**Hand-over note: wall arm for flask handling**

I visited a contract test laboratory that runs its own sample cabinets, with its own technicians paying for and doing the repairs. It needs a six-axis robot arm, fixed to the back wall of a cabinet, with a hand that takes small volumetric flasks by the neck, tips them to mix and stands them back on the bench. We expect 300 a year.

- Reach 520 mm to the wrist centre. Payload 4 kg at the tool face, hand included.
- Every axis 300°/s or faster. The axis at the wall turns at least 160° either way.
- Repeatability ±0.05 mm.
- Flask necks of 10 to 14 mm. The hand must sense that a flask is there.
- Tool face to ISO 9409-1-31.5-4-M5, because they own other tools.
- Wall fixings are given: six M6, in two columns 250 mm apart and three rows 150 mm apart, centred about 470 mm above the bench. A 130 mm opening in the middle takes the services.
- The fixed part may cover 310 mm of wall in width and 370 mm in height.
- Complete with mount and hand, 50 kg at most.
- The cabinet is wiped and hosed down: IP65.
- Supply 200 V, 1.2 kVA, from a separate controller cabinet. Air at 0.39 MPa.
- If power fails, the arm must stay where it is, and know its position afterwards.
- Changing a motor should not mean recabling the arm.

This is premium equipment. Reliability sells it, and price comes second, though a careless cost will still lose the order.

We have our own machining, sheet-metal, painting and assembly departments. Within reach are foundries, die casters, forges, moulders, extruders, printing bureaus and the usual suppliers of drives, bearings, seals, electronics and pneumatics.

# The design

## What the wall does to the loads

**1. Size the first two axes for gravity.** On a wall, J1 is level and lifts the arm. Stretched, the tool face lies 255 + 265 + 78 + 30 = 628 mm from J1. The payload alone asks 4 × 9.81 × 0.628 = 25 N m. With the links I estimate 62 N m. J2 meets J1, so it sees about the same when its own axis is level.

**2. Split the reach almost evenly.** Links of 255 and 265 mm give 520 mm to the wrist centre. The upper arm is bowed, so the forearm can fold in to 141°.

## Six drives in a slim arm

**3. Strain wave reducers with crossed roller bearings on every axis.** Repeatability asks for very little backlash, and one compact unit gives both the reduction and the output bearing.

| Axis | Motor | Total ratio | Rated / peak, N m | Speed | Static need |
|---|---|---|---|---|---|
| J1 | 550 W | 66.7 | 87 / 180 | 510°/s | 62 N m, estimated |
| J2 | 370 W | 100 | 88 / 204 | 340°/s | 62 N m, estimated |
| J3 | 200 W | 80 | 38 / 96 | 393°/s | payload 14.6 N m, links about 10 |
| J4 | 100 W | 62.5 | 15 / 44 | 540°/s | payload 4.2 N m, wrist bent square |
| J5 | 50 W | 80 | 9.5 / 28 | 415°/s | payload 4.2 N m, plus the wrist |
| J6 | 50 W | 30 | 3.6 / 9 | 864°/s | 4 kg up to 90 mm off its axis |

Rated torque is motor torque × ratio × 0.75. J1's motor turns at 510 / 6 × 66.7 = 5,670 rpm.

J1's bearing also takes the tilt of the whole arm. I estimate 290 N m when J2 pulls at its peak. That calls for a size 32 unit, good for 313 N m.

**4. Belts at J1, J3, J4 and J5.** The alternative at J3 is a motor in line with its reducer. From the output face, 39 mm off the middle, reducer and motor would reach 39 + 33 + 104 = 176 mm to one side. With the motor laid across the upper arm and a belt under the cover, that side ends at 90.5 mm. J1 and J4 need belts for another reason: their centres must stay hollow for cables.

**5. Built-in motors at J2 and J6.** J2's barrel is 126 mm wide. Even J3's smaller framed motor, 104 mm long, behind a 32.5 mm reducer makes 136.5 mm. A frameless motor on its own shaft, with brake and encoder, fits.

**6. Forks at J2, J3 and J5.** A side-by-side arm has fewer bearings, but leaves no second side for cables. In a fork, the reducer joins the link to one prong and a hollow axle joins it to the other. The ball bearing on that axle floats against a wave spring, so only the crossed rollers locate the link along the joint's axis.

**7. Clamp the outputs by friction, with pins in reserve.** At J5, eight M3 screws at 2.1 kN give 8 × 2.1 × 0.15 × 11.5 = 29 N m against a peak of 28. At J1, eight M6 give 243 N m against 180. Each output has one round and one diamond pin, because two round pins would not take up the scatter in their distance.

**8. A travelling stop at J1.** J1 turns ±180°, so a fixed stop would block part of the circle. A pin pushes a loose roller round to a rubber pad, 3° past either limit.

## Cables where the hose cannot reach

**9. Harness on the joint axes.** Cables outside would be cheaper to change, but they snag and hold dirt. Inside, they pass a 25 mm tube at J1, the J2 and J3 axles, a 17 mm tube at J4 and the J5 axle. Clips in the base, shoulder, upper arm, elbow and forearm keep twist off the plugs. Air runs with them to two valves in the forearm. From there, two tubes loop outside to the hand.

**10. Seals.** Lip seals close the joints. Covers sit on 0.6 mm silicone, squeezed to 0.5. The valves exhaust into the arm, which breathes behind the wall through a silencer.

## Taking hold of a flask

**11. A parallel air gripper with vees at two heights.** One pair of vees would let a flask swing when tipped. The vees open to 20 mm and bear on their flanks for necks of about 8.5 to 16 mm. A laser distance sensor looks for the flask.

## How the main families are made at 300 a year

- **Base, shoulder, upper arm, elbow, forearm and cast covers:** A356, sand cast, milled and painted. A solid block for the shoulder is 148 × 174 × 226 mm, or 16 kg, most of it to be milled away. Die casting tools are too dear for this volume. Sand asks for 1.2° of draft, 1.5 mm of stock on milled faces and walls of mostly 5 mm, 10 in the base. The covers have 3.5, which the foundry must confirm.
- **Wrist, nose and wired flange:** 6061, milled. They are small and machined on most faces.
- **Hub, axles, running rings and tool flange:** 303 stainless, turned. Seals run on the axles and rings, so land and pilot come from one chucking.
- **Rotor shafts:** 42CrMo4, turned, with ground journals.
- **Most flat pieces:** laser cut. The wall mount is 304 stainless. J1's motor plate is bare 6061, to lead heat into the base; the other three are zinc-plated steel.
- **Bought:** reducers, motors, brakes, encoders, bearings, seals, belts, valves, gripper, sensor, connectors, pins and screws.

## Order of assembly and service

1. Press the output pins into the bare shoulder, elbow, forearm and wrist, where an anvil can back the wall.
2. Fit J1's reducer, stop, motor and belt in the base; add the panel and wall mount.
3. Bolt on the shoulder. Lower in the upper arm with J2 already built.
4. Add the elbow with J3 and J4, then the forearm, and the wrist with J5 and J6.
5. Thread the harness as each joint closes. Its crimped contacts click into their plugs afterwards.
6. Set belt tension and encoder zeros, close the covers, test for leaks and add the hand.

The motor plates of J1 and J4 are forked round the cable tube, so motor and plate can leave without unthreading the harness. At J4 the harness clip in the elbow and its spacer come off first, because they stand in the plate's way.

## Check against the brief

- **Reach:** met, 520 mm.
- **Payload:** met on static torque. J1 and J2 work at about 70% of rating, on estimated link masses.
- **Speed:** the ratios allow it; the slowest axis is J2 at 340°/s. Under full load it isn't shown: 300°/s takes 300 / 6 × 100 = 5,000 rpm at J2 and 3,125 to 4,000 at J1, J3, J4 and J5, and the rated torques hold at 3,000. The torque of these five at 300°/s must be worked out from their motors' curves, and a stronger motor chosen if it falls short.
- **Turn at the wall:** met, ±180°.
- **Repeatability:** to be tested. Refitting the hand may move the flask by an estimated ±0.3 mm, so it needs re-teaching.
- **Necks and tool face:** met; the vees take about 8.5 to 16 mm, and the face has four M5 on a 31.5 mm circle.
- **Sensing the flask:** to be tested. The lens looks straight out, from 33.5 to 41.5 mm below the tool face. A flask held with its top at 46 mm would pass 46 − 41.5 = 4.5 mm under it. The vees therefore grip 12 mm lower on the neck, which puts the 7 mm stopper at 34 to 41 mm, full in view. The lower vees then end 103 − 34 = 69 mm below the stopper's top. The 20 ml flask in the model, 123 mm high, has 83 mm of stopper and straight neck. Whether the laboratory's shortest flasks have enough is to be tested, and so is how surely the sensor reads their stoppers.
- **Wall fixings:** met. J1's full 313 N m, plus 42.6 × 9.81 × 0.2 = 84 N m for the way from its bearing to the wall, over 300 mm between the outer rows, is 0.66 kN for each of two M6 screws. In A4-80 one yields at 20.1 × 0.6 = 12 kN.
- **Wall area:** met, 272 × 329 mm over the screw heads.
- **Mass:** met: arm 34, mount 7.7 and hand 0.9 make 42.6 kg.
- **IP65:** to be tested.
- **Supply:** to be tested. The motors add up to 1,320 W, so the controller must keep them from giving full power together.
- **Air:** met for the gripper, which gives 60 N at 0.39 MPa. The valves must be ordered for that pressure too.
- **Power failure:** every motor has a spring brake. J2's holds 1.3 × 100 = 130 N m against 62; the others are to be tested. Batteries keep the encoder turns.
- **Motor change without recabling:** partly missed. J1, J3 and J5 allow it, and J4 does once the elbow's harness clip is off; J2 and J6 are built in, and their joints must be opened. Framed motors would make the arm bulkier there, so I ask the buyer: may a change at J2 mean threading the harness anew, and one at J6 the tool lead? Each brake leaves with its motor, and the arm could then drop on the technician. So the motors of J1, J3, J4 and J5 are changed one at a time, with the arm at rest: the hand is off, the upper arm hangs plumb under J1, the wrist is straight, and the forearm leans outward with the tool flange on the bench. J1 then has nothing to lift. The elbow stands 467 − 255 = 212 mm above the bench and the tool face is 265 + 108 = 373 mm from the elbow, so the forearm cannot swing through. If a motor is dead, one technician holds the arm and lets it down while another releases that brake from the controller; at J1 this takes at most 62 / 0.628 = 99 N at the tool face. For J2 the need is missed: while its joint is open, all the weight beyond it must be carried, and a service prop for that has to be worked out.
- **Reliability:** not shown. The life of reducers, bearings and belts at the laboratory's duty must be worked out.
- **Cost:** not costed; this must be done before release.

Weak spots that stay open:

- The harness cores twist hard at J1 and J4, and their life is unproven. Some feed 200 V motors in an arm that is hosed down, so a twist test over both axes' full range must set when the harness is replaced.
- The J1 and J4 belts encircle the harness, so changing one means unthreading it. I ask the buyer whether that will do.
- J1's tilt margin is 8%, on an estimate. It must be worked out again from weighed links, and J2's peak torque cut if the margin is gone.
- J5's screws have 4%, on a guessed friction, so its pins must be worked out for the full 28 N m.
- The hand's air tubes limit J6, and the wired flange limits J5 to +110° and −102°. How far the tubes let J6 turn while a flask is moved and tipped has to be worked out, and longer loops drawn if it is too little.
- The cover-screw bosses in the shoulder and upper arm are 12 to 13 mm thick with neither riser nor chill. The first castings must be sectioned there.

The model that follows has no service prop for J2 yet. Release waits for it, for the harness's twist test and every other test and sum left open above, and for the buyer's answer on J2, J6 and the belts.

design.py (build123d, millimetres) builds the pieces and their assembly, and ends with product, the parts list, where each made piece names the folder of its shop programs. Its other words: bodies: what moves as one, the first standing still; joins: how the copies of a body hold; joints: a tree, each at 0 in the pose drawn; stops: copies that meet at the end of a range; couples: gears, screws, belts and cables; followers: pushed along until they touch; cables: drawn only; order: each copy with the way it comes from, and how far; show: about six seconds of the product at work; stands: false if it is held, hung or bolted down; mounted: what a wall, door or bench holds; pushed: stays until it is moved on; yearly: how many are made in a year; spec: the ratings, loads, sizes and flows of such a product; drives: what moves each axis; tools: tool points with their payload. Part 1 of 4:

FILE: design.py
"""Each link is drawn as on the upright arm: Z along the link, Y along the J2, J3 and J5 axes, X to the front."""
import math
from bisect import bisect
from collections import defaultdict, namedtuple
from functools import cache
from itertools import accumulate

from build123d import *

# ---------------------------------------------------------------- Axes and pose
SHOULDER_Z, UPPER_ARM, FOREARM, ELBOW_OFFSET, WRIST, TOOL_Z = 345, 255, 265, 10, 78, 30
J1_HEIGHT = 466.9  # above the bench, on which the flask stands
POSE = dict(J1=22, J2=-6, J3=121, J4=-136.3, J5=32.8, J6=-128.8)
RANGE = dict(J1=(-180, 180), J2=(-115, 120), J3=(-115, 141), J4=(-270, 270), J5=(-115, 115), J6=(-360, 360))

# ---------------------------------------------------------------- Shop sizes
DRAFT = 1.2  # degrees, on cast walls
LEAN = math.tan(math.radians(DRAFT))
STOCK = 1.5  # on cast faces that are machined
WALL, LID_WALL, RIM = 5, 3.5, 6  # housings, covers, sealing rims
FORK_GAP = 2  # between a link and the cast face of the fork that it swings in
GASKET, GASKET_GAP = 0.6, 0.5  # as cut and as squeezed
SQUEEZE = 0.2  # a rubber seal or bush is wider than its seat by this
PILOT, PRESS, GLUE = 0.04, 0.01, 0.06  # a spigot's play, a journal's or small bearing's grip, a bonded seat's gap
SLIDE, DOWEL_FIT = 0.02, 0.02  # play of a sliding seat; a dowel's hole is this under size where it grips, and over where it slides
DIAMOND_PLAY, DIAMOND_LAND, DIAMOND_FLANK = 0.03, 0.2, 30  # a diamond pin's head is this under size; its lands' width in diameters; its flanks' angle
DIAMOND_SHANK = {(3, 6): 2.5, (3, 8): 3.5, (3, 10): 4, (4, 10): 5, (4, 12): 4.5, (6, 14): 7.5, (6, 16): 5.5}  # its round shank, by diameter and length
LIP = 0.25  # a seal's lip is bent this far by its shaft
LEAD_IN, REAM_ROOM = 0.4, 0.55  # a lead-in chamfer; what a pilot hole is deeper than its reamer goes
PITCH = {2: 0.4, 2.5: 0.45, 3: 0.5, 4: 0.7, 5: 0.8, 6: 1, 8: 1.25, 10: 1.5}
CLEAR = {2: 2.4, 2.5: 2.9, 3: 3.4, 4: 4.5, 5: 5.5, 6: 6.6, 8: 9, 10: 11}
HEAD = {2: (3.8, 1.5), 2.5: (4.5, 2), 3: (5.5, 2.5), 4: (7, 3), 5: (8.5, 4), 6: (10, 5), 8: (13, 6), 10: (16, 8)}  # ISO 4762: head, key
DRILL_POINT = math.tan(math.radians(20))  # of a 140 degree drill, a millimetre of radius
X, Y, Z = Vector(1, 0, 0), Vector(0, 1, 0), Vector(0, 0, 1)


# ---------------------------------------------------------------- Outlines and places
def polar(r, degrees, centre=(0, 0)):
    return centre[0] + r * math.cos(math.radians(degrees)), centre[1] + r * math.sin(math.radians(degrees))


def at(x, y, z, way=Z, x_dir=None):
    """A place whose z points along way."""
    return Location(Plane((x, y, z), x_dir=x_dir or (Y if abs(way.X) else X), z_dir=way))


def down(place, depth):
    return place * Pos(0, 0, -depth)


def turned_over(place):
    return place * Rot(180, 0, 0)


def spots(place, points):
    return [place * Pos(x, y) for x, y in points]


def circle_of(pcd, count, phase=0):
    return [polar(pcd / 2, phase + 360 * k / count) for k in range(count)]


def grid(x, y, centre=(0, 0)):
    return [(centre[0] + a * x, centre[1] + b * y) for a, b in ((1, 1), (-1, 1), (-1, -1), (1, -1))]


def flipped(points):
    """The same points, seen from a face that is turned over."""
    return [(x, -y) for x, y in points]


def on_side(y, points):
    """Places (X, Z) on a side face of a link, looking outward."""
    return [at(x, y, z, Y if y > 0 else -Y) for x, z in points]


def wrap(circles, grow=0.0):
    """The outline that a belt takes round circles (x, y, r), counter-clockwise; a negative r is hollow."""
    circles = [(x, y, r + grow) for x, y, r in circles]
    pairs = list(zip(circles, circles[1:] + circles[:1]))
    ways = [math.degrees(math.atan2(b[1] - a[1], b[0] - a[0]) - math.acos((a[2] - b[2]) / math.dist(a[:2], b[:2]))) for a, b in pairs]
    edges = []
    for k, (a, b) in enumerate(pairs):
        sweep = (ways[k] - ways[k - 1]) % 360 - 360 * (a[2] < 0)
        edges.append(Edge.make_three_point_arc(*(polar(a[2], ways[k - 1] + sweep * f, a) for f in (0, 0.5, 1))))
        edges.append(Edge.make_line(polar(a[2], ways[k], a), polar(b[2], ways[k], b)))
    return Wire(edges)


def corners(points):
    """The circles that round a polygon's corners (x, y, r)."""
    circles = []
    for k, (x, y, r) in enumerate(points):
        here = Vector(x, y)
        a, b = ((Vector(*points[i % len(points)][:2]) - here).normalized() for i in (k - 1, k + 1))
        centre = here + (a + b).normalized() * r / math.sin(math.radians(a.get_angle(b)) / 2)
        circles.append((centre.X, centre.Y, math.copysign(r, b.cross(a).Z)))
    return circles


def both_sides(half):
    return half + [(x, -y, r) for x, y, r in half[::-1] if y]


def panel(x0, x1, y0, y1, r):
    return [(x1 - r, y1 - r, r), (x0 + r, y1 - r, r), (x0 + r, y0 + r, r), (x1 - r, y0 + r, r)]


def mirrored(circles):
    return [(-x, *rest) for x, *rest in circles[::-1]]


# ---------------------------------------------------------------- Bodies
def block(x0, x1, y0, y1, z0, z1):
    return Solid.make_box(x1 - x0, y1 - y0, z1 - z0, Plane((x0, y0, z0)))


def rod(d, z0, z1, centre=(0, 0)):
    return Solid.make_cylinder(d / 2, z1 - z0, Plane((*centre, z0)))


def across(d, y0, y1, centre=(0, 0)):
    """A round boss along Y at (X, Z)."""
    return Solid.make_cylinder(d / 2, abs(y1 - y0), Plane((centre[0], min(y0, y1), centre[1]), z_dir=Y))


def prism(circles, z0, z1, grow=0.0):
    return Solid.extrude(Plane.XY.offset(z0) * Face(wrap(circles, grow)), Z * (z1 - z0))


def slab(circles, y0, y1, grow=0.0):
    """A side outline (X, Z) drawn out along Y."""
    return Solid.extrude(Plane.XZ.offset(-y0) * Face(wrap(circles, grow)), Y * (y1 - y0))


def spun(points):
    """A half section (r, z) turned about Z."""
    return Solid.revolve(Face(Wire.make_polygon([(r, 0, z) for r, z in points])), 360, Axis.Z)


def oval(z, back, front, half, fullness):
    """A flowing section across Z: fullness 2 is an ellipse, 6 nearly square. Both halves lean in from the parting at X = 0."""
    edges = []
    for high in (front, back):
        lean, turns = LEAN * abs(high), [k * math.pi / 400 for k in range(401)]
        rise = [math.sin(t) ** (2 / fullness) if 0 < k < 400 else 0 for k, t in enumerate(turns)]
        fine = [Vector(high * r, (half - lean * r * (1 - r)) * math.copysign(abs(math.cos(t)) ** (2 / fullness), math.cos(t)), z) for t, r in zip(turns, rise)]
        run = [0, *accumulate((b - a).length for a, b in zip(fine, fine[1:]))]
        stops = [(bisect(run, s := run[-1] * k / 12) - 1, s) for k in range(1, 12)]
        points = [fine[0], *(fine[i] + (fine[i + 1] - fine[i]) * ((s - run[i]) / (run[i + 1] - run[i])) for i, s in stops), fine[-1]]
        ways = [Vector(way * high, -lean, 0).normalized() * (run[-1] / 12) for way in (1, -1)]
        edges.append(Edge.make_spline(points, ways, parameters=list(range(13)), scale=False))
    return Wire(edges)


def dome(rim, crown, height, grow=0.0, z=0.0):
    """A cover's body: it leaves its rim with draft and rolls over into its crown."""
    wires, last = [], math.radians(86)
    for angle in map(math.radians, (0, 20, 40, 58, 74, 86)):
        up = math.sin(angle) / math.sin(last)
        inward = 0.94 * (1 - math.cos(angle)) / (1 - math.cos(last)) + 0.06 * up
        wires.append(Plane.XY.offset(z + up * height) * wrap([[u + (v - u) * inward for u, v in zip(a, b)] for a, b in zip(rim, crown)], grow))
    return Solid.make_loft(wires)


def drafted(solid, *ends):
    """Trims a solid's ends (direction, distance), so that they lean away from the parting at X = 0."""
    for way, distance in ends:
        for side in (1, -1):
            solid = solid.split(Plane(way * distance, z_dir=way + X * (side * LEAN)), Keep.BOTTOM)
    return solid


Fork = namedtuple("Fork", "half top radius floor")


def fork_gap(fork, grow=0.0):
    """The room between two prongs, with draft; floor lists (X, Z) over the crotch."""
    wires = []
    for x, z in fork.floor:
        y, r = fork.half + abs(x) * LEAN + grow, fork.radius + grow
        wires.append(Plane.YZ.offset(x) * wrap(corners([(y, z - grow, r), (y, fork.top, 1), (-y, fork.top, 1), (-y, z - grow, r)])))
    return Solid.make_loft(wires, ruled=True)


# ---------------------------------------------------------------- Machined features
Cut = namedtuple("Cut", "name kind places d depth thread lead cored outline island", defaults=(0, 0, 0, 0, 0, None, None))


def tapped(name, places, m, engaged):
    thread = engaged + 1.6 * PITCH[m]
    return Cut(name, "tap", places, m, thread + 1.6 * PITCH[m], thread)


def drilled(name, places, d, depth, kind="drill"):
    """kind: drill, ream, or sink for a flat bottom."""
    return Cut(name, kind, places, d, depth)


def bored(name, place, d, depth, cored=0):
    """A milled round recess; cored is the hole that is there before."""
    return Cut(name, "round", [place], d, depth, cored=cored)


def seat(name, place, d, depth, cored=0, lead=LEAD_IN):
    """An H7 bore with a lead-in."""
    return Cut(name, "seat", [place], d, depth, lead=lead, cored=cored)


def pocket(name, place, outline, depth, island=None):
    return Cut(name, "pocket", [place], depth=depth, outline=outline, island=island)


def dowelled(name, places, d, depth, grips=False):
    return drilled(name, places, d + (-DOWEL_FIT if grips else DOWEL_FIT), depth, "ream")


def zero_marks(*places):
    """Drilled dots that face each other across a joint's gap at its zero."""
    return [drilled("zero marks", list(places), 2, 0.5)]


def cutter(cut):
    r, h = cut.d / 2, cut.depth
    if cut.kind == "pocket":
        room = prism(cut.outline, -h, 0)
        return room - prism(cut.island, -h, 0) if cut.island else room
    if cut.kind == "groove":
        return spun([(cut.cored / 2, 0), (r, 0), (r, -h), (cut.cored / 2, -h)])
    if cut.kind == "tap":
        core = r - PITCH[cut.d] / 2
        return spun([(0, 0), (r, 0), (r, -cut.thread), (core, -cut.thread), (core, -h), (0, -h - core * DRILL_POINT)])
    if cut.kind == "ream":
        return spun([(0, 0), (r, 0), (r, -h), (r - 0.1, -h), (r - 0.1, -h - REAM_ROOM), (0, -h - REAM_ROOM - (r - 0.1) * DRILL_POINT)])
    mouth = [(r + cut.lead, 0), (r, -cut.lead)] if cut.lead else [(r, 0)]
    return spun([(0, 0), *mouth, (r, -h), (0, -h - r * DRILL_POINT * (cut.kind == "drill"))])


def machine(cuts):
    """Takes a list of features out of the part that is being built."""
    for cut in cuts:
        with Locations(*cut.places):
            add(cutter(cut), mode=Mode.SUBTRACT, clean=False)


Round = namedtuple("Round", "outside inside")  # steps (diameter, from z, to z), rising


def stepped(steps, sign):
    """Points (r, z) along the steps of a turned piece, with its edges broken; sign is 1 outside and -1 in a bore."""
    points = []
    for k, (d, z0, z1) in enumerate(steps):
        for z, other, way in ((z0, k - 1, 1), (z1, k + 1, -1)):
            drop = sign * (d - steps[other][0]) / 2 if 0 <= other < len(steps) else math.inf
            broken = drop > 2 * LEAD_IN and z1 - z0 > 3 * LEAD_IN
            points += [(d / 2 - sign * LEAD_IN, z), (d / 2, z + way * LEAD_IN)][::way] if broken else [(d / 2, z)]
    return points


def half_section(shape):
    outside = stepped(shape.outside, 1)
    inside = stepped(shape.inside, -1) if shape.inside else [(0, outside[0][1]), (0, outside[-1][1])]
    with BuildSketch(Plane.XZ) as sketch:
        Polygon(*outside, *inside[::-1], align=None)
    return sketch.sketch


# ---------------------------------------------------------------- Drives
# Strain wave units, ordered to these sizes: z = 0 at the output face, the body below it. Those with an input shaft have their own lid and grease seals;
# J2 and J6 are open behind, and their motors' housings, O-rings and shaft seals shut the grease in.
# J1 carries the whole arm off the wall, so it is a size 32 of the high-torque kind: 99 N m rated, 313 N m of tilt against the 290 that J2's peak asks.
Reducer = namedtuple("Reducer", "size ratio nose nose_l flange flange_t rear rear_l pcd count m out proud out_pcd out_count out_m shaft hollow shaft_l grams lid", defaults=[1.5])
REDUCER = dict(
    J1=Reducer(32, 50, 102, 33, 124, 10, 100, 10, 114, 12, 5, 82, 2.5, 48, 8, 6, 36, 28, 12.5, 3300, 10),
    J2=Reducer(25, 100, 84, 24.5, 107, 8, 0, 0, 96, 8, 6, 62, 2.5, 48, 8, 6, 12, 0, 0, 1400),
    J3=Reducer(20, 80, 66, 23, 84, 6, 50, 4, 76, 8, 4, 46, 2.5, 32, 8, 5, 14, 0, 13, 850),
    J4=Reducer(17, 50, 62, 24, 79, 8, 62, 4, 71, 6, 4, 44, 2.5, 33, 6, 4, 25, 19, 14.5, 800),
    J5=Reducer(14, 80, 48, 15.5, 64, 3.5, 0, 0, 57, 6, 3, 32, 1.5, 23, 8, 3, 8, 0, 10.2, 300),
    J6=Reducer(14, 30, 44, 16, 56, 5, 0, 0, 50, 6, 2.5, 34, 6, 24, 6, 3, 11, 0, 0, 210))
R1, R2, R3, R4, R5, R6 = REDUCER.values()
RING_PHASE = dict(J1=0, J2=22.5, J3=22.5, J4=30, J5=20, J6=0)  # J5's belt runs between its screws' heads
OUTPUT_PILOT = 1.5  # depth of the recess that centres a piece on an output flange
OUTPUT_DOWEL = dict(J1=(6, 16, 8), J2=(6, 14, 8), J3=(4, 10, 5.5), J4=(4, 12, 5), J5=(3, 6, 3.5), J6=(3, 8, 4))  # diameter, length, depth of the output's holes
DOWELS_IN_LINK = ("J1", "J3", "J4", "J5")  # these units have a lid where an anvil would stand: their dowels are pressed into the link, and slide in the output
O_RING, O_GROOVE = 1.5, (2.1, 1.15)  # the cord of the reducers' O-rings; their grooves' width and depth
REDUCER_RING = dict(J2=68, J3=R3.nose - 2.5, J5=R5.nose - 2.5, J6=38)  # their bores: J2's and J6's seal the motor's flange, J3's and J5's the prong
FLAT = 0.5  # depth of the flats on the built-in motors' shafts
TUBE = dict(J1=(25, 1.5, 78, 8), J4=(17, 0.8, 66, 7), J6=(7, 0.6, 82, 5))  # cable guide tubes: outside, wall, length, how far they stand out of the output
TUBE_BUSH = (0.4, 4, 1)  # nylon bushes in their ends: wall, length, rim

# AC servo motors with brake and absolute encoder: z = 0 at the flange face, the shaft above it, the plugs toward +x.
# Flanges and pilots are the usual ones; the shafts are ordered short, with a keyway.
Servo = namedtuple("Servo", "watts frame flange_t stator_l brake_l encoder_l encoder_d pilot pcd count m shaft shaft_l grams")
SERVO = dict(
    J1=Servo(550, 90, 8, 52, 28, 18, 54, 80, 100, 4, 6, 14, 22, 2600),
    J3=Servo(200, 60, 6, 52, 32, 20, 50, 50, 70, 4, 4, 14, 22, 1300),
    J4=Servo(100, 38, 5, 52, 26, 18, 36, 30, 45, 4, 3, 8, 18, 650),
    J5=Servo(50, 38, 5, 36, 24, 16, 36, 30, 45, 4, 3, 8, 18, 480))
PLUG, PLUG_Y = (10, 9, 8), 6.5  # a keyed, latching plug with its cable clamp: length, width and height; the two lie this far from the middle

# Built-in frameless motors: z = 0 at the reducer's rear face, the motor below it. lap: how far the housing reaches over its shield; holds: the brake's N m.
Frameless = namedtuple("Frameless", "watts flange_t pilot body stator stator_bore stator_l rotor_bore rotor_l bearing hollow lap brake holds encoder grams")
FRAMELESS = dict(
    J2=Frameless(370, 6, 84, 79, 69, 44, 31, 34, 21, "6802", 0, 0, 56, 1.3, 28, 340),
    J6=Frameless(50, 3, 43, 42, 38, 24, 22, 18, 16, "6801", 8, 2, 32, 0.14, 26, 90))
FRONT_WALL, SPIGOT, SHIELD_T, BRAKE_L, ENCODER_L = 7.5, 1.5, 6, 11, 5
WINDING_GAP, STACK_LEDGE = 1.5, 0.5  # air between a stator's end turns and all metal; the step that its laminations stop on
ROTOR_SPRING, SUPPORT_SPRING = 0.8, 1  # fitted heights of the wave springs behind a rotor's rear bearing and a support bearing
BEARING = {"6801": (12, 21, 5), "6802": (15, 24, 5), "6706": (30, 37, 4), "6714": (70, 85, 7), "6809": (45, 58, 7)}
SEAL = {"J1": (R1.flange, 136, 6), "J2 drive": (75, 110, 6), "J2 axle": (75, 85, 4), "J3 drive": (R3.nose, 78, 5), "J3 axle": (48, 58, 4),
        "J4": (74, 84, 5), "J5 drive": (R5.nose, 56, 3.5), "J5 axle": (32, 37, 2.5), "J6": (R6.out, R6.nose, 4),
        "J2 rotor": (15, 21, 3), "J6 rotor": (12, 18, 3), "J6 inner": (10, 16, 3)}  # shaft, seat, width; moulded to order
OUTPUT_WAY = SEAL["J6 inner"][1]  # bore through the outputs of J2 and J6, by which their wave generators are secured

# HTD 3M belt stages: teeth on the motor, on the reducer and on the belt; where the teeth start above the motor's flange.
Stage = namedtuple("Stage", "driver driven belt width start plate_t")
STAGE = dict(J1=Stage(42, 56, 113, 9, 10.5, 8), J3=Stage(42, 42, 131, 9, 11.5, 4), J4=Stage(32, 40, 61, 6, 10.5, 3), J5=Stage(32, 32, 92, 6, 5.2, 3))
BELT_PITCH, BELT_BACK, PITCH_LINE, GROOVE, GROOVE_DEPTH, PULLEY_FLANGE = 3, 1.2, 0.38, 2, 1.25, 1.5
PULLEY = {32: (8, 6), 40: (R4.shaft, 6), 42: (14, 9), 56: (R1.shaft, 9)}  # teeth: bore, belt width
KEY = {8: (3, 1.8, 7), 14: (5, 3, 10), R4.shaft: (3, 1.8, 7), R1.shaft: (4, 2.5, 10)}  # DIN 6885 keys by shaft: square, depth in the shaft, length
Post = namedtuple("Post", "m key length stud spacing")
POST = dict(J1=Post(6, 13, 15, 8, (15, 38)), J4=Post(3, 5.5, 22, 6, (12, 24)))  # J1's posts and plate are aluminium: they lead its motor's heat into the base
SLOT = 3  # travel of a motor plate, to tension its belt


def pulley_d(teeth):
    return teeth * BELT_PITCH / math.pi - 2 * PITCH_LINE


def centres(joint):
    """Centre distance of a belt stage, from its belt's length."""
    s = STAGE[joint]
    free, step = BELT_PITCH * (s.belt - (s.driver + s.driven) / 2), BELT_PITCH * (s.driven - s.driver) / math.pi
    return (free + math.sqrt(free ** 2 - 2 * step ** 2)) / 4


def flange_face(joint):
    """How far the rear of a reducer's flange lies behind its output face."""
    return REDUCER[joint].nose_l + REDUCER[joint].flange_t


def ring_spots(joint):
    """J1 has no screw where its stop dog runs."""
    return circle_of(REDUCER[joint].pcd, REDUCER[joint].count, RING_PHASE[joint])[joint == "J1":]


def output_spots(joint):
    return circle_of(REDUCER[joint].out_pcd, REDUCER[joint].out_count, 180 / REDUCER[joint].out_count)


def dowel_spots(joint):
    """A diamond pin and a round dowel, unevenly spaced, clock each link on its output and carry the peak torque with the screws."""
    r = REDUCER[joint]
    return [polar(r.out_pcd / 2, angle) for angle in (0, 180 - 360 / r.out_count)]


def dowel_holes(joint, face, depth):
    """Reamed into the face that lies toward the output; face has the output's own directions."""
    return dowelled(f"{joint} output dowels", [turned_over(p) for p in spots(face, dowel_spots(joint))], OUTPUT_DOWEL[joint][0], depth, joint in DOWELS_IN_LINK)


def servo_spots(joint):
    return circle_of(SERVO[joint].pcd, SERVO[joint].count, 45)


# Hollow axles and the J2 hub: z = 0 on the prong's seat, the shank below it.
Axle = namedtuple("Axle", "seat_y link_y bearing bore flange flange_t pcd count phase m screw_l")
BARREL_Y, EAR_Y, WRIST_Y = 63, 49, 31  # half widths of the upper arm's barrel, the elbow and the wrist
AXLE = dict(J2=Axle(75, BARREL_Y, "6714", 63, 97, 4, 87, 6, 0, 4, 10), J3=Axle(61, EAR_Y, "6809", 38, 68, 4, 59, 4, 45, 4, 10), J5=Axle(40, WRIST_Y, "6706", 25, 48, 2, 41, 4, 45, 3, 6))
A2, A3, A5 = AXLE.values()
HUB_SCREWS, HUB_WEB, RING_WEB = circle_of(A2.pcd, 12, 15), 7, 3
HUB_DOWEL, HUB_DOWEL_AT = (4, 10), [(A2.pcd / 2, 0)]


def axle_spots(joint):
    return circle_of(AXLE[joint].pcd, AXLE[joint].count, AXLE[joint].phase)


def bearing_depth(joint):
    """How far a support bearing lies inside its link, behind the seal and the wave spring."""
    return SEAL[joint + " axle"][2] + SUPPORT_SPRING


def support_cuts(joint, place, boss):
    """One bore for the seal and the support bearing, in the link that swings; boss is its length."""
    bore, outside, width = BEARING[AXLE[joint].bearing]
    way = outside - 0.4 * (outside - bore)
    return [bored("bearing shoulder", place, way, boss + 1, way - 4), seat("bearing and seal seat", place, outside - PRESS, bearing_depth(joint) + width, way)]


Lid = namedtuple("Lid", "rim crown height screws m")
LID_SEAT = {3: 3.5, 4: 4.5}  # height of a cover screw's seat; M3 x 10 and M4 x 12


# ---------------------------------------------------------------- Base: z = 0 on the mounting face
FOOT, FOOT_T, FOOT_BOLTS, BOLT_SEAT = 180, 20, grid(75, 75), 14
BOX_H, BOX_BACK, BOX_HALF, BASE_H, NECK_D, BASE_WALL = 160, 160, 82, 180, 148, 10
BASE_PLAN = both_sides([(0, 0, 81), (*FOOT_BOLTS[1], -13), (-103, BOX_HALF - 12, 12), (-BOX_BACK - 6, BOX_HALF - 12, 12)])
DOWELS, BASE_PIN = [(0, 78), (0, -78)], (6, 14)  # a diamond pin and a round one
J1_AT = at(0, 0, BASE_H + 3)
DECK_Z, DECK_T, J1_POCKET = BASE_H + 3 - flange_face("J1"), 10.5, SEAL["J1"][0] + 2.2
J1_MOTOR = at(-centres("J1"), 0, DECK_Z - R1.rear_l - POST["J1"].length - STAGE["J1"].plate_t)
PANEL_D, PANEL_T, PANEL_SEAT, PANEL_WAY, PANEL_SCREWS = 121, 4, 4.5, 104, circle_of(113, 6, 30)
BASE_RING = (128, 2.5)  # O-ring
REAR = at(-BOX_BACK, 0, 0, -X, Y)  # x across, y downward
REAR_SCREWS, REAR_T = [(x, -z) for x in (68, -68) for z in (22, 80, 138)], 6
REAR_WAY = panel(-57, 57, 8 - BOX_H + 4, -8, 8)
REAR_OUTLINE = corners([(BOX_HALF, -1, 2), (-BOX_HALF, -1, 2), (BOX_H * LEAN - BOX_HALF, -BOX_H, 6), (BOX_HALF - BOX_H * LEAN, -BOX_H, 6)])
UNDER = at(0, 0, 0, -Z)
BASE_CUTS = [
    bored("cable opening", UNDER, PANEL_WAY, 16, PANEL_WAY - 4),
    bored("connector panel recess", UNDER, PANEL_D + 0.5, PANEL_SEAT, PANEL_WAY),
    Cut("O-ring groove", "groove", [UNDER], BASE_RING[0] + 6, 1.9, cored=BASE_RING[0] - 1),
    tapped("panel screws", spots(down(UNDER, PANEL_SEAT), PANEL_SCREWS), 4, 6),
    drilled("foot bolts", spots(UNDER, FOOT_BOLTS), CLEAR[10], FOOT_T + 1),
    dowelled("locating pins", spots(UNDER, DOWELS), 6, 8),
    bored("reducer pocket", at(0, 0, BASE_H), J1_POCKET, BASE_H - DECK_Z, R1.rear - 4),
    seat("J1 seal seat", at(0, 0, BASE_H), *SEAL["J1"][1:], J1_POCKET),
    seat("J1 reducer pilot", at(0, 0, DECK_Z), R1.rear, DECK_T + 1, R1.rear - 4),
    tapped("J1 reducer screws", spots(at(0, 0, DECK_Z), ring_spots("J1")), R1.m, DECK_T + 0.5),
    drilled("bolt pockets", spots(at(0, 0, FOOT_T + 4), FOOT_BOLTS), 22, FOOT_T + 4 - BOLT_SEAT, "sink"),
    tapped("rear plate screws", spots(REAR, REAR_SCREWS), 5, 6)]
BASE_MARKS = zero_marks(at(NECK_D / 2 + 0.2, 0, BASE_H - 4, X))


@cache
def base_skin():
    """It runs on past the rear face."""
    with BuildPart() as skin:
        with BuildSketch():
            add(Face(wrap(BASE_PLAN)))
        extrude(amount=BOX_H, taper=DRAFT)
        fillet(skin.edges().group_by(Axis.Z)[-1], 4)
        with BuildSketch():
            RectangleRounded(FOOT, FOOT, 7)
        extrude(amount=FOOT_T, taper=1.5)
        with BuildSketch(Plane.XY.offset(BOX_H - 6)):
            Circle(NECK_D / 2 + 0.6)
        extrude(amount=BASE_H - BOX_H + 6, taper=DRAFT)
    return skin.part


@cache
def base_room():
    pocket_d, floor = J1_POCKET - 4, 7
    with BuildPart() as room:
        with BuildSketch(Plane.XY.offset(floor)):
            add(Face(wrap(BASE_PLAN, -BASE_WALL)))
        extrude(amount=BOX_H - BASE_WALL - floor, taper=DRAFT)
        split(bisect_by=Plane.YZ.offset(12 - BOX_BACK))
        add(rod(NECK_D - 2 * BASE_WALL - 2, BOX_H - 20, BASE_H - 12))
        add([rod(pocket_d + 16, DECK_Z - DECK_T, BASE_H), rod(PANEL_D + 7, 0, 15)], mode=Mode.SUBTRACT)
        add([rod(pocket_d, DECK_Z + STOCK, BASE_H + 4), rod(R1.rear - 4, DECK_Z - 15, DECK_Z + 5), rod(PANEL_WAY - 4, -4, 20)])
        add([prism(REAR_WAY, -16, 4).moved(REAR), block(-70, -40, -16, 16, floor, 20)])
    return room.part


def make_base():
    with BuildPart() as base:
        add(base_skin())
        split(bisect_by=Plane.YZ.offset(-BOX_BACK))
        add(base_room(), mode=Mode.SUBTRACT)
        machine(BASE_CUTS + BASE_MARKS)
    return base.part


# ---------------------------------------------------------------- Shoulder: origin where J1 meets J2
BARREL_R, SH_SEAT, SH_FOOT = 62, 87, BASE_H + 1 - SHOULDER_Z
SH_ROWS = [(SH_FOOT, 74, 74, 2), (-148, 73.5, 75.2, 2), (-132, 70, 79.5, 2.2), (-116, 61, 83.5, 2.6), (-100, 52, 85.5, 3), (-84, 45, 85.5, 3), (-68, 40, 85, 3)]  # z, half depth, half width, fullness
SH_SIDE = [(0, 0, BARREL_R), (-28, -76, 22), (0, -62, 40), (28, -76, 22)]
SH_FORK = Fork(BARREL_Y + FORK_GAP, 80, 56, [(-90, -152), (-60, -134), (-36, -123), (0, -122), (36, -123), (60, -134), (90, -152)])
SH_LID = Lid(SH_SIDE, [(0, 0, 47), (-18, -62, 14), (0, -50, 30), (18, -62, 14)], 13, [polar(BARREL_R - RIM, a) for a in (90, 180, 0)] + [(-38, -86), (38, -86)], 4)
SH_FLOOR, SH_GRIP = 10, 6  # the floor's hub carries the whole arm's moment into J1; what is left of it under a screw's head
SCOOP_Z, SCOOP_D, SCOOP_WAY, SCOOP_SCREWS = -125.5, 76, 60, circle_of(68, 4, 45)
J1_OUT, J1_SPIGOT = at(0, 0, BASE_H + 3 - SHOULDER_Z), (34, 3)  # the running ring's spigot centres the shoulder
EYE = at(0, SH_SEAT, -139, Y)
SH_CLIP, SH_EARTH = at(-15.5, -75.5, -62, -Y), at(18, -78, -62, -Y, -Z)
SH_CUTS = [
    bored("J1 running ring recess", at(0, 0, SH_FOOT, -Z), SEAL["J1"][0] + 0.5, 2 + RING_WEB, 20),
    bored("J1 cable way", at(0, 0, SH_FOOT + 2 + RING_WEB, -Z), TUBE["J1"][0] + 1, SH_FLOOR + 3, 20),
    seat("J1 running ring pilot", at(0, 0, SH_FOOT + 2 + RING_WEB, -Z), J1_SPIGOT[0], J1_SPIGOT[1] + 0.5, TUBE["J1"][0] + 1),
    drilled("J1 output screws", spots(turned_over(down(J1_OUT, -RING_WEB)), output_spots("J1")), CLEAR[R1.out_m], SH_FLOOR + 2),
    dowel_holes("J1", down(J1_OUT, -RING_WEB), SH_FLOOR + 2),
    bored("scoop cover recess", at(0, 0, SCOOP_Z + 14), SCOOP_D + 1, 14),
    bored("scoop opening", at(0, 0, SCOOP_Z), SCOOP_WAY, SCOOP_Z - J1_OUT.position.Z - RING_WEB - SH_FLOOR),
    drilled("J1 screw pockets", spots(down(J1_OUT, -RING_WEB - SH_FLOOR), output_spots("J1")), 11, SH_FLOOR - SH_GRIP, "sink"),
    tapped("scoop cover screws", spots(at(0, 0, SCOOP_Z), SCOOP_SCREWS), 3, 4.5),
    *[bored("flange seat", place, A2.flange + 1, SH_SEAT - A2.seat_y, SEAL["J2 axle"][0] - 4) for place in on_side(SH_SEAT, [(0, 0)]) + on_side(-SH_SEAT, [(0, 0)])],
    *[seat("J2 pilot", on_side(y, [(0, 0)])[0], SEAL["J2 axle"][0], A2.seat_y - BARREL_Y, SEAL["J2 axle"][0] - 4) for y in (A2.seat_y, -A2.seat_y)],
    tapped("J2 hub screws", on_side(A2.seat_y, HUB_SCREWS), A2.m, A2.screw_l - A2.flange_t),
    dowelled("J2 hub dowel", on_side(A2.seat_y, HUB_DOWEL_AT), HUB_DOWEL[0], HUB_DOWEL[1] - A2.flange_t, True),
    tapped("J2 axle screws", on_side(-A2.seat_y, axle_spots("J2")), A2.m, A2.screw_l - A2.flange_t),
    *[tapped("cover screws", on_side(y, SH_LID.screws), SH_LID.m, 7) for y in (SH_SEAT, -SH_SEAT)],
    tapped("eyebolt", [EYE], 8, 13),
    tapped("harness clip", [SH_CLIP], 3, 4.5),
    tapped("earth screw", [SH_EARTH], 4, 5)]
SH_MARKS = zero_marks(at(SH_ROWS[0][1], 0, SH_FOOT + 4, X), at(BARREL_R, BARREL_Y + 7, 0, X))


def shoulder_skirt(wall=0.0):
    return Solid.make_loft([oval(z, wall - x, x - wall, y - wall, n) for z, x, y, n in SH_ROWS])


@cache
def shoulder_skin():
    with BuildPart() as skin:
        add(shoulder_skirt())
        add(slab(SH_SIDE, -SH_SEAT, SH_SEAT))
        add(fork_gap(SH_FORK), mode=Mode.SUBTRACT)
        add(Solid.make_cone(15, 11, 17, Plane(down(EYE, 17))))
    return skin.part


@cache
def shoulder_room():
    floor, hub = (J1_OUT.position.Z + RING_WEB + t + STOCK for t in (SH_GRIP, SH_FLOOR))
    boss_y = A2.seat_y + STOCK
    with BuildPart() as room:
        add(shoulder_skirt(WALL + 0.5))
        split(bisect_by=Plane.XY.offset(floor))
        add(Solid.make_cone(54, 36, hub - floor, Plane.XY.offset(floor)), mode=Mode.SUBTRACT)
        add(slab(SH_SIDE, -SH_SEAT - 4, SH_SEAT + 4, -RIM))
        add(fork_gap(SH_FORK, WALL), mode=Mode.SUBTRACT)
        add([across(A2.flange + 3, -boss_y, boss_y), rod(SCOOP_D + 8, SCOOP_Z - 4, -105)], mode=Mode.SUBTRACT)
        add([rod(11, SCOOP_Z - 9, SCOOP_Z - 2, p) for p in SCOOP_SCREWS], mode=Mode.SUBTRACT)
        add([across(2 * RIM + 1, s * (SH_SEAT - 14 if p[1] < -BARREL_R else 60), s * (SH_SEAT + 6), p) for p in SH_LID.screws for s in (1, -1)], mode=Mode.SUBTRACT)
        add([rod(18, -21, -10).moved(EYE), rod(11, -12, 0).moved(SH_CLIP), rod(11, -12, 0).moved(SH_EARTH)], mode=Mode.SUBTRACT)
        add([across(SEAL["J2 axle"][0] - 4, s * (BARREL_Y - 2), s * (SH_SEAT + 2)) for s in (1, -1)] + [rod(20, SH_FOOT - 4, hub + 2)])
        add(rod(SEAL["J1"][0] - 5, SH_FOOT - 4, SH_FOOT + 3))
    return room.part


def make_shoulder():
    with BuildPart() as shoulder:
        add(shoulder_skin())
        add(shoulder_room(), mode=Mode.SUBTRACT)
        machine(SH_CUTS + SH_MARKS)
    return shoulder.part


# ---------------------------------------------------------------- Upper arm: origin on J2
EAR_R, UA_SEAT = 53, 77
UA_EAR, UA_BACK, UA_FRONT = (0, UPPER_ARM, EAR_R), (-8, 160, 70), (128, 150, -100)  # the arm is bowed, so that the forearm folds in
UA_TRAY = [UA_EAR, UA_BACK, (-54, 102, 15), (0, 112, 27), UA_FRONT]
UA_WEB = [UA_EAR, UA_BACK, (0, 0, BARREL_R - 4), UA_FRONT]
UA_ROWS = [(0, 2.5), (20, 2.1), (36, 1), (48, -1.2), (56, -4.5), (60, -9)]  # y, how far the web swells past its outline
UA_FORK = Fork(EAR_Y + FORK_GAP, 330, 12, [(-95, 142), (-76, 152), (-55, 162), (0, 164), (10, 154), (27, 143), (70, 118)])
UA_CROWN = [(0, UPPER_ARM, 43), (-8, 160, 58), (-50, 108, 8), (-1, 115, 17), (128, 150, -111)]
UA_SCREWS = [polar(EAR_R - RIM, a, UA_EAR) for a in (90, 165, -15)] + [polar(UA_BACK[2] - RIM, 175, UA_BACK), (-65, 114), (17, 100), polar(RIM - UA_FRONT[2], 170, UA_FRONT)]
UA_CABLE_LID = Lid(UA_TRAY, UA_CROWN, 8.5, UA_SCREWS, 4)
UA_BELT_LID = Lid(mirrored(UA_TRAY), mirrored(UA_CROWN), 13, mirrored(UA_SCREWS), 4)
J2_AT = at(0, BARREL_Y - SEAL["J2 drive"][2] - 1, 0, Y)
J2_SEAT = J2_AT.position.Y - flange_face("J2") - FRAMELESS["J2"].flange_t
J3_SEAT = 62
J3_AT = at(0, J3_SEAT - R3.nose_l, UPPER_ARM, -Y)
J3_MOTOR_XZ = polar(centres("J3"), -101.2, UA_EAR)
J3_MOTOR = at(J3_MOTOR_XZ[0], J3_SEAT, J3_MOTOR_XZ[1], Y, -Z)
PLATE_SCREWS = dict(J1=grid(*POST["J1"].spacing, (centres("J1"), 0)), J3=[(-41, 24), (-41, -24), (6, -39)], J4=grid(*POST["J4"].spacing, (centres("J4"), 0)), J5=grid(12, 29))
UA_CLIP = at(-29, -63.7, 196, -Y)
UA_CUTS = [
    bored("J2 reducer pocket", at(0, BARREL_Y, 0, Y), R2.flange + 1, BARREL_Y - J2_SEAT, FRAMELESS["J2"].pilot - 4),
    seat("J2 seal seat", at(0, BARREL_Y, 0, Y), *SEAL["J2 drive"][1:], R2.flange + 1),
    seat("J2 motor pilot", at(0, J2_SEAT, 0, Y), FRAMELESS["J2"].pilot, 13, FRAMELESS["J2"].pilot - 4),
    tapped("J2 reducer screws", spots(at(0, J2_SEAT, 0, Y), ring_spots("J2")), R2.m, 11),
    bored("J3 reducer seat", at(0, UA_SEAT, UPPER_ARM, Y), R3.flange + 1, UA_SEAT - J3_SEAT, R3.nose - 4),
    seat("J3 reducer pilot", at(0, J3_SEAT, UPPER_ARM, Y), R3.nose, J3_SEAT - EAR_Y, R3.nose - 4),
    tapped("J3 reducer screws", spots(at(0, J3_SEAT, UPPER_ARM, Y), ring_spots("J3")), R3.m, 6),
    drilled("J3 motor plate seats", spots(down(J3_MOTOR, -3), PLATE_SCREWS["J3"]), 14, 3, "sink"),
    tapped("J3 motor plate screws", spots(J3_MOTOR, PLATE_SCREWS["J3"]), 4, 6),
    *support_cuts("J2", at(0, -BARREL_Y, 0, -Y), 15),
    bored("J3 axle seat", at(0, -UA_SEAT, UPPER_ARM, -Y), A3.flange + 1, UA_SEAT - A3.seat_y, SEAL["J3 axle"][0] - 4),
    seat("J3 axle pilot", at(0, -A3.seat_y, UPPER_ARM, -Y), SEAL["J3 axle"][0], A3.seat_y - EAR_Y, SEAL["J3 axle"][0] - 4),
    tapped("J3 axle screws", spots(at(0, -A3.seat_y, UPPER_ARM, -Y), axle_spots("J3")), A3.m, A3.screw_l - A3.flange_t),
    *[tapped("cover screws", on_side(y, UA_SCREWS), 4, 7) for y in (UA_SEAT, -UA_SEAT)],
    tapped("harness clip", [UA_CLIP], 3, 4.5)]
UA_MARKS = zero_marks(at(BARREL_R, BARREL_Y - 3, 0, X), at(EAR_R, EAR_Y + 7, UPPER_ARM, X))


def upper_arm_web(wall=0.0):
    rows = [(y * (1 - wall / UA_ROWS[-1][0]), swell - wall) for y, swell in UA_ROWS]
    return Solid.make_loft([Plane.XZ.offset(y) * wrap(UA_WEB, swell) for y, swell in [(-y, s) for y, s in rows[:0:-1]] + rows])


@cache
def upper_arm_skin():
    with BuildPart() as skin:
        add(drafted(upper_arm_web(), (Y, UA_ROWS[-1][0] - 0.2), (-Y, UA_ROWS[-1][0] - 0.2)))
        add([slab(UA_TRAY, 24, UA_SEAT), slab(UA_TRAY, -UA_SEAT, -24)])
        add(fork_gap(UA_FORK), mode=Mode.SUBTRACT)
        add(across(2 * BARREL_R, -BARREL_Y, BARREL_Y))
    return skin.part


@cache
def upper_arm_room():
    pocket_d, bearing_way = R2.flange - 3, UA_CUTS[9].cored
    with BuildPart() as room:
        add(upper_arm_web(WALL + 0.5))
        add([slab(UA_TRAY, 30, UA_SEAT + 4, -RIM), slab(UA_TRAY, -UA_SEAT - 4, -30, -RIM)])
        add(fork_gap(UA_FORK, WALL), mode=Mode.SUBTRACT)
        add([across(2 * BARREL_R - 2, J2_SEAT - 11, BARREL_Y), across(2 * BARREL_R - 2, -BARREL_Y, 15 - BARREL_Y)], mode=Mode.SUBTRACT)
        add([across(R3.flange + 4, EAR_Y, J3_SEAT + STOCK, UA_EAR), across(A3.flange + 4, -EAR_Y, -A3.seat_y - STOCK, UA_EAR)], mode=Mode.SUBTRACT)
        add([across(2 * RIM + 0.5, s * (EAR_Y if p[1] > 150 else UA_SEAT - 15), s * (UA_SEAT + 6), p) for p in UA_SCREWS for s in (1, -1)], mode=Mode.SUBTRACT)
        add([rod(2 * WALL, -11, STOCK, p).moved(J3_MOTOR) for p in PLATE_SCREWS["J3"]] + [block(-2, 14, -52, -39, -11, -1).moved(J3_MOTOR), rod(11, -11, 0).moved(UA_CLIP)], mode=Mode.SUBTRACT)
        add([across(pocket_d, J2_SEAT + STOCK, BARREL_Y + 4), across(FRAMELESS["J2"].pilot - 4, J2_SEAT - 14, J2_SEAT + 4), across(bearing_way, -BARREL_Y - 4, 18 - BARREL_Y)])
        add([across(R3.nose - 4, EAR_Y - 2, UA_SEAT, UA_EAR), across(SEAL["J3 axle"][0] - 4, 2 - EAR_Y, -UA_SEAT, UA_EAR)])
    return room.part


def make_upper_arm():
    with BuildPart() as arm:
        add(upper_arm_skin())
        add(upper_arm_room(), mode=Mode.SUBTRACT)
        machine(UA_CUTS + UA_MARKS)
    return arm.part


# ---------------------------------------------------------------- Elbow: origin on J3
EL_FRONT, EL_REAR, EL_TOP, EL_WALL = 121, -38, -57, 4.5
EL_ROWS = [(EL_REAR, 54, 42, 37.5, 7), (-10, 54.5, 44.5, 38.5, 8), (18, 55, 45, 34, 14), (46, 55, 45.5, 31.5, 19), (72, 54, 46, 31, 20), (97, 47.5, 46, 31, 20), (EL_FRONT, 37, 46, 31, 20)]  # z, underside, half width, top face, depth of its bevels
J4_AT = at(-ELBOW_OFFSET, 0, EL_FRONT)
J4_SEAT, J4_WALL = EL_FRONT - flange_face("J4"), 8
J4_MOTOR = at(centres("J4") - ELBOW_OFFSET, 0, J4_SEAT - R4.rear_l - POST["J4"].length - STAGE["J4"].plate_t, Z, -X)
J3_OUT, J3_WALL = at(0, J3_AT.position.Y, 0, -Y), 5.5
PAD, PAD_SIZE, PAD_HOLES = at(EL_TOP - 2, 0, 36, -X), (21, 9), [(10, 0), (-10, 0)]
CAP_SCREWS = [(x, s * y) for x, y in ((-49.5, 33.5), (39, 31.5)) for s in (1, -1)]
CAP_AT = at(0, 0, EL_REAR, -Z)
EL_CLIP_FOOT, CLIP_SPACER = J3_OUT * Pos(0, 19.5, J3_WALL), (3.2, 5, 24)  # the harness clip stands on a spacer: bore, outside, length


def elbow_section(under, half, flat, bevel):
    side = EL_TOP + bevel
    return corners(both_sides([(under, 29, 10), (under - 17, half - (under - 17) * LEAN, 10), (0, half, 60), (side, half + side * LEAN, 6), (EL_TOP, flat, 6)]))


CAP_RIM = corners(both_sides([(54, 29, 10), (37, 41.3, 10), (EL_TOP, 41, 8)]))
ELBOW_CAP = Lid(CAP_RIM, corners(both_sides([(40, 23, 8), (29, 34, 8), (-28, 34, 6)])), 22, CAP_SCREWS, 3)
EL_CUTS = [
    bored("J4 reducer pocket", J4_AT, R4.flange + 1, EL_FRONT - J4_SEAT, R4.rear - 4),
    seat("J4 seal seat", J4_AT, *SEAL["J4"][1:], R4.flange + 1),
    seat("J4 reducer pilot", down(J4_AT, EL_FRONT - J4_SEAT), R4.rear, J4_WALL + 1, R4.rear - 4),
    tapped("J4 reducer screws", spots(down(J4_AT, EL_FRONT - J4_SEAT), ring_spots("J4")), R4.m, J4_WALL),
    bored("room for the J3 reducer", at(0, EAR_Y, 0, Y), R3.nose + 2, EAR_Y - J3_OUT.position.Y - OUTPUT_PILOT),
    seat("J3 seal seat", at(0, EAR_Y, 0, Y), *SEAL["J3 drive"][1:], R3.nose + 2),
    seat("J3 output pilot", turned_over(down(J3_OUT, OUTPUT_PILOT)), R3.out, OUTPUT_PILOT),
    drilled("J3 output screws", spots(turned_over(J3_OUT), output_spots("J3")), CLEAR[R3.out_m], J3_WALL + 2),
    *support_cuts("J3", at(0, -EAR_Y, 0, -Y), 15),
    bored("J3 screw seats", down(J3_OUT, -J3_WALL - 3), R3.out_pcd + 14, 3),
    dowel_holes("J3", J3_OUT, J3_WALL + 2),
    tapped("harness clip", [turned_over(down(EL_CLIP_FOOT, J3_WALL))], 3, J3_WALL + 2),
    pocket("rear cover seat", down(CAP_AT, -17), panel(-75, 75, -42.5, 42.5, 10), 17),
    tapped("rear cover screws", spots(CAP_AT, CAP_SCREWS), 3, 6),
    pocket("user pad", down(PAD, -2), panel(-30, 30, -16, 16, 10), 2),
    tapped("user pad", spots(PAD, PAD_HOLES), 5, 6)]
J4_MARK_Y = 26  # beside the forearm's outlet plate
EL_MARKS = zero_marks(at(EAR_R, EAR_Y - 3, 0, X), at(EL_TOP, J4_MARK_Y, EL_FRONT - 4, -X))


def elbow_body(wall=0.0):
    return Solid.make_loft([Plane.XY.offset(z) * wrap(elbow_section(*row), -wall) for z, *row in EL_ROWS])


@cache
def elbow_skin():
    with BuildPart() as skin:
        add(elbow_body())
        for way in (Y, -Y):
            add(spun([(0, 0), (EAR_R, 0), (EAR_R, -6.5), (EAR_R - 6, -15), (0, -15)]).moved(at(0, way.Y * EAR_Y, 0, way)))
        with BuildSketch(Plane(down(PAD, 3))):
            Ellipse(PAD_SIZE[0] + 4, PAD_SIZE[1] + 4)
        with BuildSketch(Plane(PAD)):
            Ellipse(*PAD_SIZE)
        loft()
    return skin.part


@cache
def elbow_room():
    j3_face = J3_OUT.position.Y
    with BuildPart() as room:
        add(elbow_body(EL_WALL))
        split(bisect_by=Plane.XY.offset(J4_SEAT - J4_WALL), keep=Keep.BOTTOM)
        add(spun([(0, 0), (R3.out_pcd / 2 + 9, 0), (R3.nose / 2 + 3, 3), (R3.nose / 2 + 10, 10), (0, 20)]).moved(at(0, j3_face - J3_WALL - STOCK, 0, Y)), mode=Mode.SUBTRACT)
        add([across(SEAL["J3 axle"][1] + 11, -EAR_Y, 15 - EAR_Y), prism([(10, 0, 6), (-10, 0, 6)], -12, -3).moved(PAD)], mode=Mode.SUBTRACT)
        add([rod(10.5, EL_REAR - 1, EL_REAR + 12, p) for p in CAP_SCREWS], mode=Mode.SUBTRACT)
        add([rod(R4.flange - 3, J4_SEAT + STOCK, EL_FRONT + 4, (-ELBOW_OFFSET, 0)), rod(R4.rear - 4, J4_SEAT - 12, J4_SEAT + 4, (-ELBOW_OFFSET, 0))])
        add(across(EL_CUTS[8].cored, -EAR_Y - 4, 18 - EAR_Y))
    return room.part


def make_elbow():
    with BuildPart() as elbow:
        add(elbow_skin())
        add(elbow_room(), mode=Mode.SUBTRACT)
        machine(EL_CUTS + EL_MARKS)
    return elbow.part


# ---------------------------------------------------------------- Forearm: origin at the wrist centre
FA_REAR, FA_SEAT, FA_HALF, NOSE_R, J5_SEAT, CROTCH = EL_FRONT + 1 - FOREARM, 44, 45.5, 43, 41, -62
FA_SIDE = [(0, 0, NOSE_R), (8 - FA_HALF, FA_REAR + 8, 8), (FA_HALF - 8, FA_REAR + 8, 8)]
FA_FORK = Fork(WRIST_Y + FORK_GAP, 60, 10, [(-52, CROTCH - 12), (-41, CROTCH - 3.5), (-32, CROTCH - 0.8), (0, CROTCH), (32, CROTCH - 0.8), (41, CROTCH - 3.5), (52, CROTCH - 12)])
FA_SCREWS = [(0, NOSE_R - 6.5)] + [(s * (x - 6.5), z) for x, z in ((NOSE_R + 0.4, -23), (FA_HALF, FA_REAR + 8)) for s in (1, -1)]
FA_FLAT_LID = Lid(FA_SIDE, [(0, 0, NOSE_R - 10), (16 - FA_HALF, FA_REAR + 12, 6), (FA_HALF - 16, FA_REAR + 12, 6)], 10, FA_SCREWS, 3)
FA_BELT_LID = Lid(FA_SIDE, [(0, 0, NOSE_R - 11), (20 - FA_HALF, FA_REAR + 13, 6), (FA_HALF - 20, FA_REAR + 13, 6)], 14.5, FA_SCREWS, 3)
FA_BULGE = ([(0, -72, 29), (-17, -122, 12), (17, -122, 12)], [(0, -75, 20), (-12, -119, 8), (12, -119, 8)], 7, 12.5)  # rim, crown, height, foot
J4_OUT, FA_REAR_WALL = at(0, 0, FA_REAR - 1), 5

J5_AT = at(0, R5.nose_l - J5_SEAT, 0, Y)
J5_MOTOR = at(0, -J5_SEAT, -centres("J5"), -Y, -Z)
CROTCH_AT, CROTCH_D, CROTCH_WAY, CROTCH_SCREWS = at(0, 0, CROTCH - 2.5), 58, 42, grid(21, 14)
OUTLET_AT, OUTLET, OUTLET_WAY, OUTLET_SCREWS = at(-FA_HALF - 1, 0, -104, -X, Z), panel(-33, 33, -21, 21, 7), panel(-25, 25, -13, 13, 4), grid(28, 16.5)
FA_CLIP = at(-10.5, 39.8, -50, Y)
FA_CUTS = [
    seat("J4 running ring pilot", at(0, 0, FA_REAR, -Z), SEAL["J4"][0], RING_WEB - 1),
    drilled("J4 cable way", [at(0, 0, FA_REAR + RING_WEB - 1, -Z)], TUBE["J4"][0] + 1, FA_REAR_WALL + 3),
    dowel_holes("J4", down(J4_OUT, -RING_WEB), FA_REAR_WALL + 2),
    drilled("J4 output screws", spots(turned_over(down(J4_OUT, -RING_WEB)), output_spots("J4")), CLEAR[R4.out_m], FA_REAR_WALL + 2),
    bored("crotch cover recess", down(CROTCH_AT, -12), CROTCH_D + 1, 12),
    bored("crotch opening", CROTCH_AT, CROTCH_WAY, 9),
    drilled("J4 screw seats", [down(J4_OUT, -RING_WEB - FA_REAR_WALL - 3)], CROTCH_WAY - 1, 3, "sink"),
    tapped("crotch cover screws", spots(CROTCH_AT, CROTCH_SCREWS), 3, 3.5),
    bored("J5 reducer seat", at(0, -FA_SEAT, 0, -Y), R5.flange + 1, FA_SEAT - J5_SEAT, R5.nose - 4),
    seat("J5 reducer pilot", at(0, -J5_SEAT, 0, -Y), R5.nose, J5_SEAT - WRIST_Y, R5.nose - 4),
    tapped("J5 reducer screws", spots(at(0, -J5_SEAT, 0, -Y), flipped(ring_spots("J5"))), R5.m, 4.5),
    pocket("J5 motor plate seat", down(J5_MOTOR, -3), panel(-26, 26, -37, 37, 6), 3),
    tapped("J5 motor plate screws", spots(J5_MOTOR, PLATE_SCREWS["J5"]), 3, 6.5),
    bored("J5 axle seat", at(0, FA_SEAT, 0, Y), A5.flange + 1, FA_SEAT - A5.seat_y, SEAL["J5 axle"][0] - 4),
    seat("J5 axle pilot", at(0, A5.seat_y, 0, Y), SEAL["J5 axle"][0], A5.seat_y - WRIST_Y, SEAL["J5 axle"][0] - 4),
    tapped("J5 axle screws", spots(at(0, A5.seat_y, 0, Y), axle_spots("J5")), A5.m, A5.screw_l - A5.flange_t),
    *[tapped("cover screws", on_side(y, FA_SCREWS), 3, 6) for y in (FA_SEAT, -FA_SEAT)],
    tapped("harness clip", [FA_CLIP], 3, 3.5),
    pocket("outlet plate seat", down(OUTLET_AT, -2), panel(-37, 37, -25, 25, 10), 2),
    pocket("valve opening", OUTLET_AT, OUTLET_WAY, WALL + 4),
    tapped("outlet plate screws", spots(OUTLET_AT, OUTLET_SCREWS), 3, 5.5)]
FA_MARKS = zero_marks(at(-FA_HALF, J4_MARK_Y, FA_REAR + 9, -X), at(0, WRIST_Y + 6, NOSE_R))


@cache
def forearm_skin():
    with BuildPart() as skin:
        add(slab(FA_SIDE, -FA_SEAT, FA_SEAT))
        add(fork_gap(FA_FORK), mode=Mode.SUBTRACT)
        add(Solid.make_loft([down(OUTLET_AT, 3) * wrap(OUTLET, 2.5), OUTLET_AT * wrap(OUTLET)]))
    return skin.part


@cache
def forearm_room():
    frame = SERVO["J5"].frame / 2 + 1.5
    with BuildPart() as room:
        add(slab(FA_SIDE, -FA_SEAT - 4, FA_SEAT + 4, -WALL))
        add(fork_gap(FA_FORK, WALL), mode=Mode.SUBTRACT)
        add([across(R5.flange + 4, -WRIST_Y, -J5_SEAT - STOCK), across(A5.flange + 4, WRIST_Y, A5.seat_y + STOCK)], mode=Mode.SUBTRACT)
        add([block(-FA_HALF, FA_HALF, -J5_SEAT - STOCK, 6 - J5_SEAT, FA_REAR + 26, CROTCH - 1), rod(SEAL["J4"][0] + 2, FA_REAR, FA_REAR + RING_WEB - 1 + FA_REAR_WALL + STOCK)], mode=Mode.SUBTRACT)
        add([across(10, s * (FA_SEAT - 12), s * (FA_SEAT + 6), p) for p in FA_SCREWS for s in (1, -1)] + [rod(10, -6, 0).moved(FA_CLIP)], mode=Mode.SUBTRACT)
        add([rod(9, -8, -1, p).moved(CROTCH_AT) for p in CROTCH_SCREWS] + [rod(8, -10, -3, p).moved(OUTLET_AT) for p in OUTLET_SCREWS], mode=Mode.SUBTRACT)
        add(prism(panel(-frame - 1, frame, -frame, frame, 3), -10, 4).moved(J5_MOTOR))
        add([across(R5.nose - 4, 2 - WRIST_Y, -FA_SEAT), across(SEAL["J5 axle"][0] - 4, WRIST_Y - 2, FA_SEAT)])
    return room.part


def make_forearm():
    with BuildPart() as forearm:
        add(forearm_skin())
        add(forearm_room(), mode=Mode.SUBTRACT)
        machine(FA_CUTS + FA_MARKS)
    return forearm.part


# ---------------------------------------------------------------- Cast covers and their gaskets: z = 0 on the sealing face
def lid_boss(lid):
    return HEAD[lid.m][0] + 6


def lid_cuts(lid):
    return [drilled("screw holes", spots(UNDER, flipped(lid.screws)), CLEAR[lid.m], LID_SEAT[lid.m] + 1),
            drilled("screw pockets", spots(at(0, 0, lid.height + 1), lid.screws), HEAD[lid.m][0] + 1, lid.height + 1 - LID_SEAT[lid.m], "sink")]


def lid_skin(lid, bulge=None):
    with BuildPart() as skin:
        add(dome(lid.rim, lid.crown, lid.height))
        if bulge:
            add(dome(*bulge[:3], z=bulge[3]))
    return skin.part


def lid_room(lid, bulge=None):
    with BuildPart() as room:
        add(dome(lid.rim, lid.crown, lid.height - LID_WALL, -LID_WALL))
        if bulge:
            add(dome(bulge[0], bulge[1], bulge[2], -LID_WALL, bulge[3] - LID_WALL))
        for x, y in lid.screws:
            add(Solid.make_cone(lid_boss(lid) / 2, lid_boss(lid) / 2 + 0.04 * lid.height, lid.height, Plane((x, y, 0))), mode=Mode.SUBTRACT)
    return room.part


def cover(lid, bulge=None):
    with BuildPart() as piece:
        add(lid_skin(lid, bulge))
        add(lid_room(lid, bulge), mode=Mode.SUBTRACT)
        machine(lid_cuts(lid))
    return piece.part


def make_shoulder_cover():
    return cover(SH_LID)


def make_upper_arm_belt_cover():
    return cover(UA_BELT_LID)


def make_upper_arm_cable_cover():
    return cover(UA_CABLE_LID)


def make_elbow_cover():
    return cover(ELBOW_CAP)


def make_forearm_belt_cover():
    return cover(FA_BELT_LID, FA_BULGE)


def make_forearm_cable_cover():
    return cover(FA_FLAT_LID)


def shape_of(outline):
    """A face from a list of circles, or from a diameter."""
    return Face(wrap(outline)) if isinstance(outline, list) else Face(Wire.make_circle(outline / 2))


def gasket(outline, way, screws, m, lobes=0):
    with BuildPart() as piece:
        with BuildSketch():
            add(shape_of(outline))
            with BuildSketch(mode=Mode.SUBTRACT):
                add(shape_of(way))
                if lobes:
                    with Locations(*screws):
                        Circle(lobes / 2, mode=Mode.SUBTRACT)
            with Locations(*screws):
                Circle(CLEAR[m] / 2, mode=Mode.SUBTRACT)
        extrude(amount=GASKET)
    return piece.part


def lid_gasket(lid):
    return gasket(lid.rim, [(x, y, r - WALL + 0.5) for x, y, r in lid.rim], lid.screws, lid.m, CLEAR[lid.m] + 5.5)


def make_shoulder_gasket():
    return lid_gasket(SH_LID)


def make_upper_arm_gasket():
    return lid_gasket(UA_CABLE_LID)


def make_elbow_gasket():
    return lid_gasket(ELBOW_CAP)


def make_forearm_gasket():
    return lid_gasket(FA_FLAT_LID)


# ---------------------------------------------------------------- Wrist: origin at the wrist centre
WRIST_X, WRIST_REAR, WRIST_FACE, NOSE_END, WRIST_CORNER = 33, -44, 30, WRIST - 2, 14
J6_AT = at(0, 0, WRIST)
WRIST_FRONT = WRIST - flange_face("J6") - FRAMELESS["J6"].flange_t
WRIST_SIDE = corners([(WRIST_X, WRIST_FRONT + 20, 1), (-WRIST_X, WRIST_FRONT + 20, 1), (-WRIST_X, WRIST_REAR, WRIST_CORNER), (WRIST_X, WRIST_REAR, 1)])
WRIST_SECTION = panel(-WRIST_X, WRIST_X, -WRIST_Y, WRIST_Y, WRIST_CORNER)
NOSE_SCREWS = grid(24.5, 22.5)
J5_OUT, J5_WALL = at(0, J5_AT.position.Y, 0, Y), 3
HATCH_AT, HATCH, HATCH_T = at(WRIST_FACE, 0, 0, X, Z), panel(WRIST_REAR + 1, 30, 1 - WRIST_Y, WRIST_Y - 1, 4), 2.5
HATCH_ROOM = (WRIST_REAR + 5, 21, -22.5, 22.5, 6.5)
HATCH_WAY, HATCH_SCREWS = panel(*HATCH_ROOM), [(26, 17.5), (26, -17.5), (-35, 26.5), (-35, -26.5)]
WRIST_ROOM, LEDGE_DEPTH, LEDGE = 54, 16, (-21, 12)  # depth of the cable room; the earth screw's ledge in its corner
WRIST_EARTH = HATCH_AT * Pos(-32, 17, -LEDGE_DEPTH)
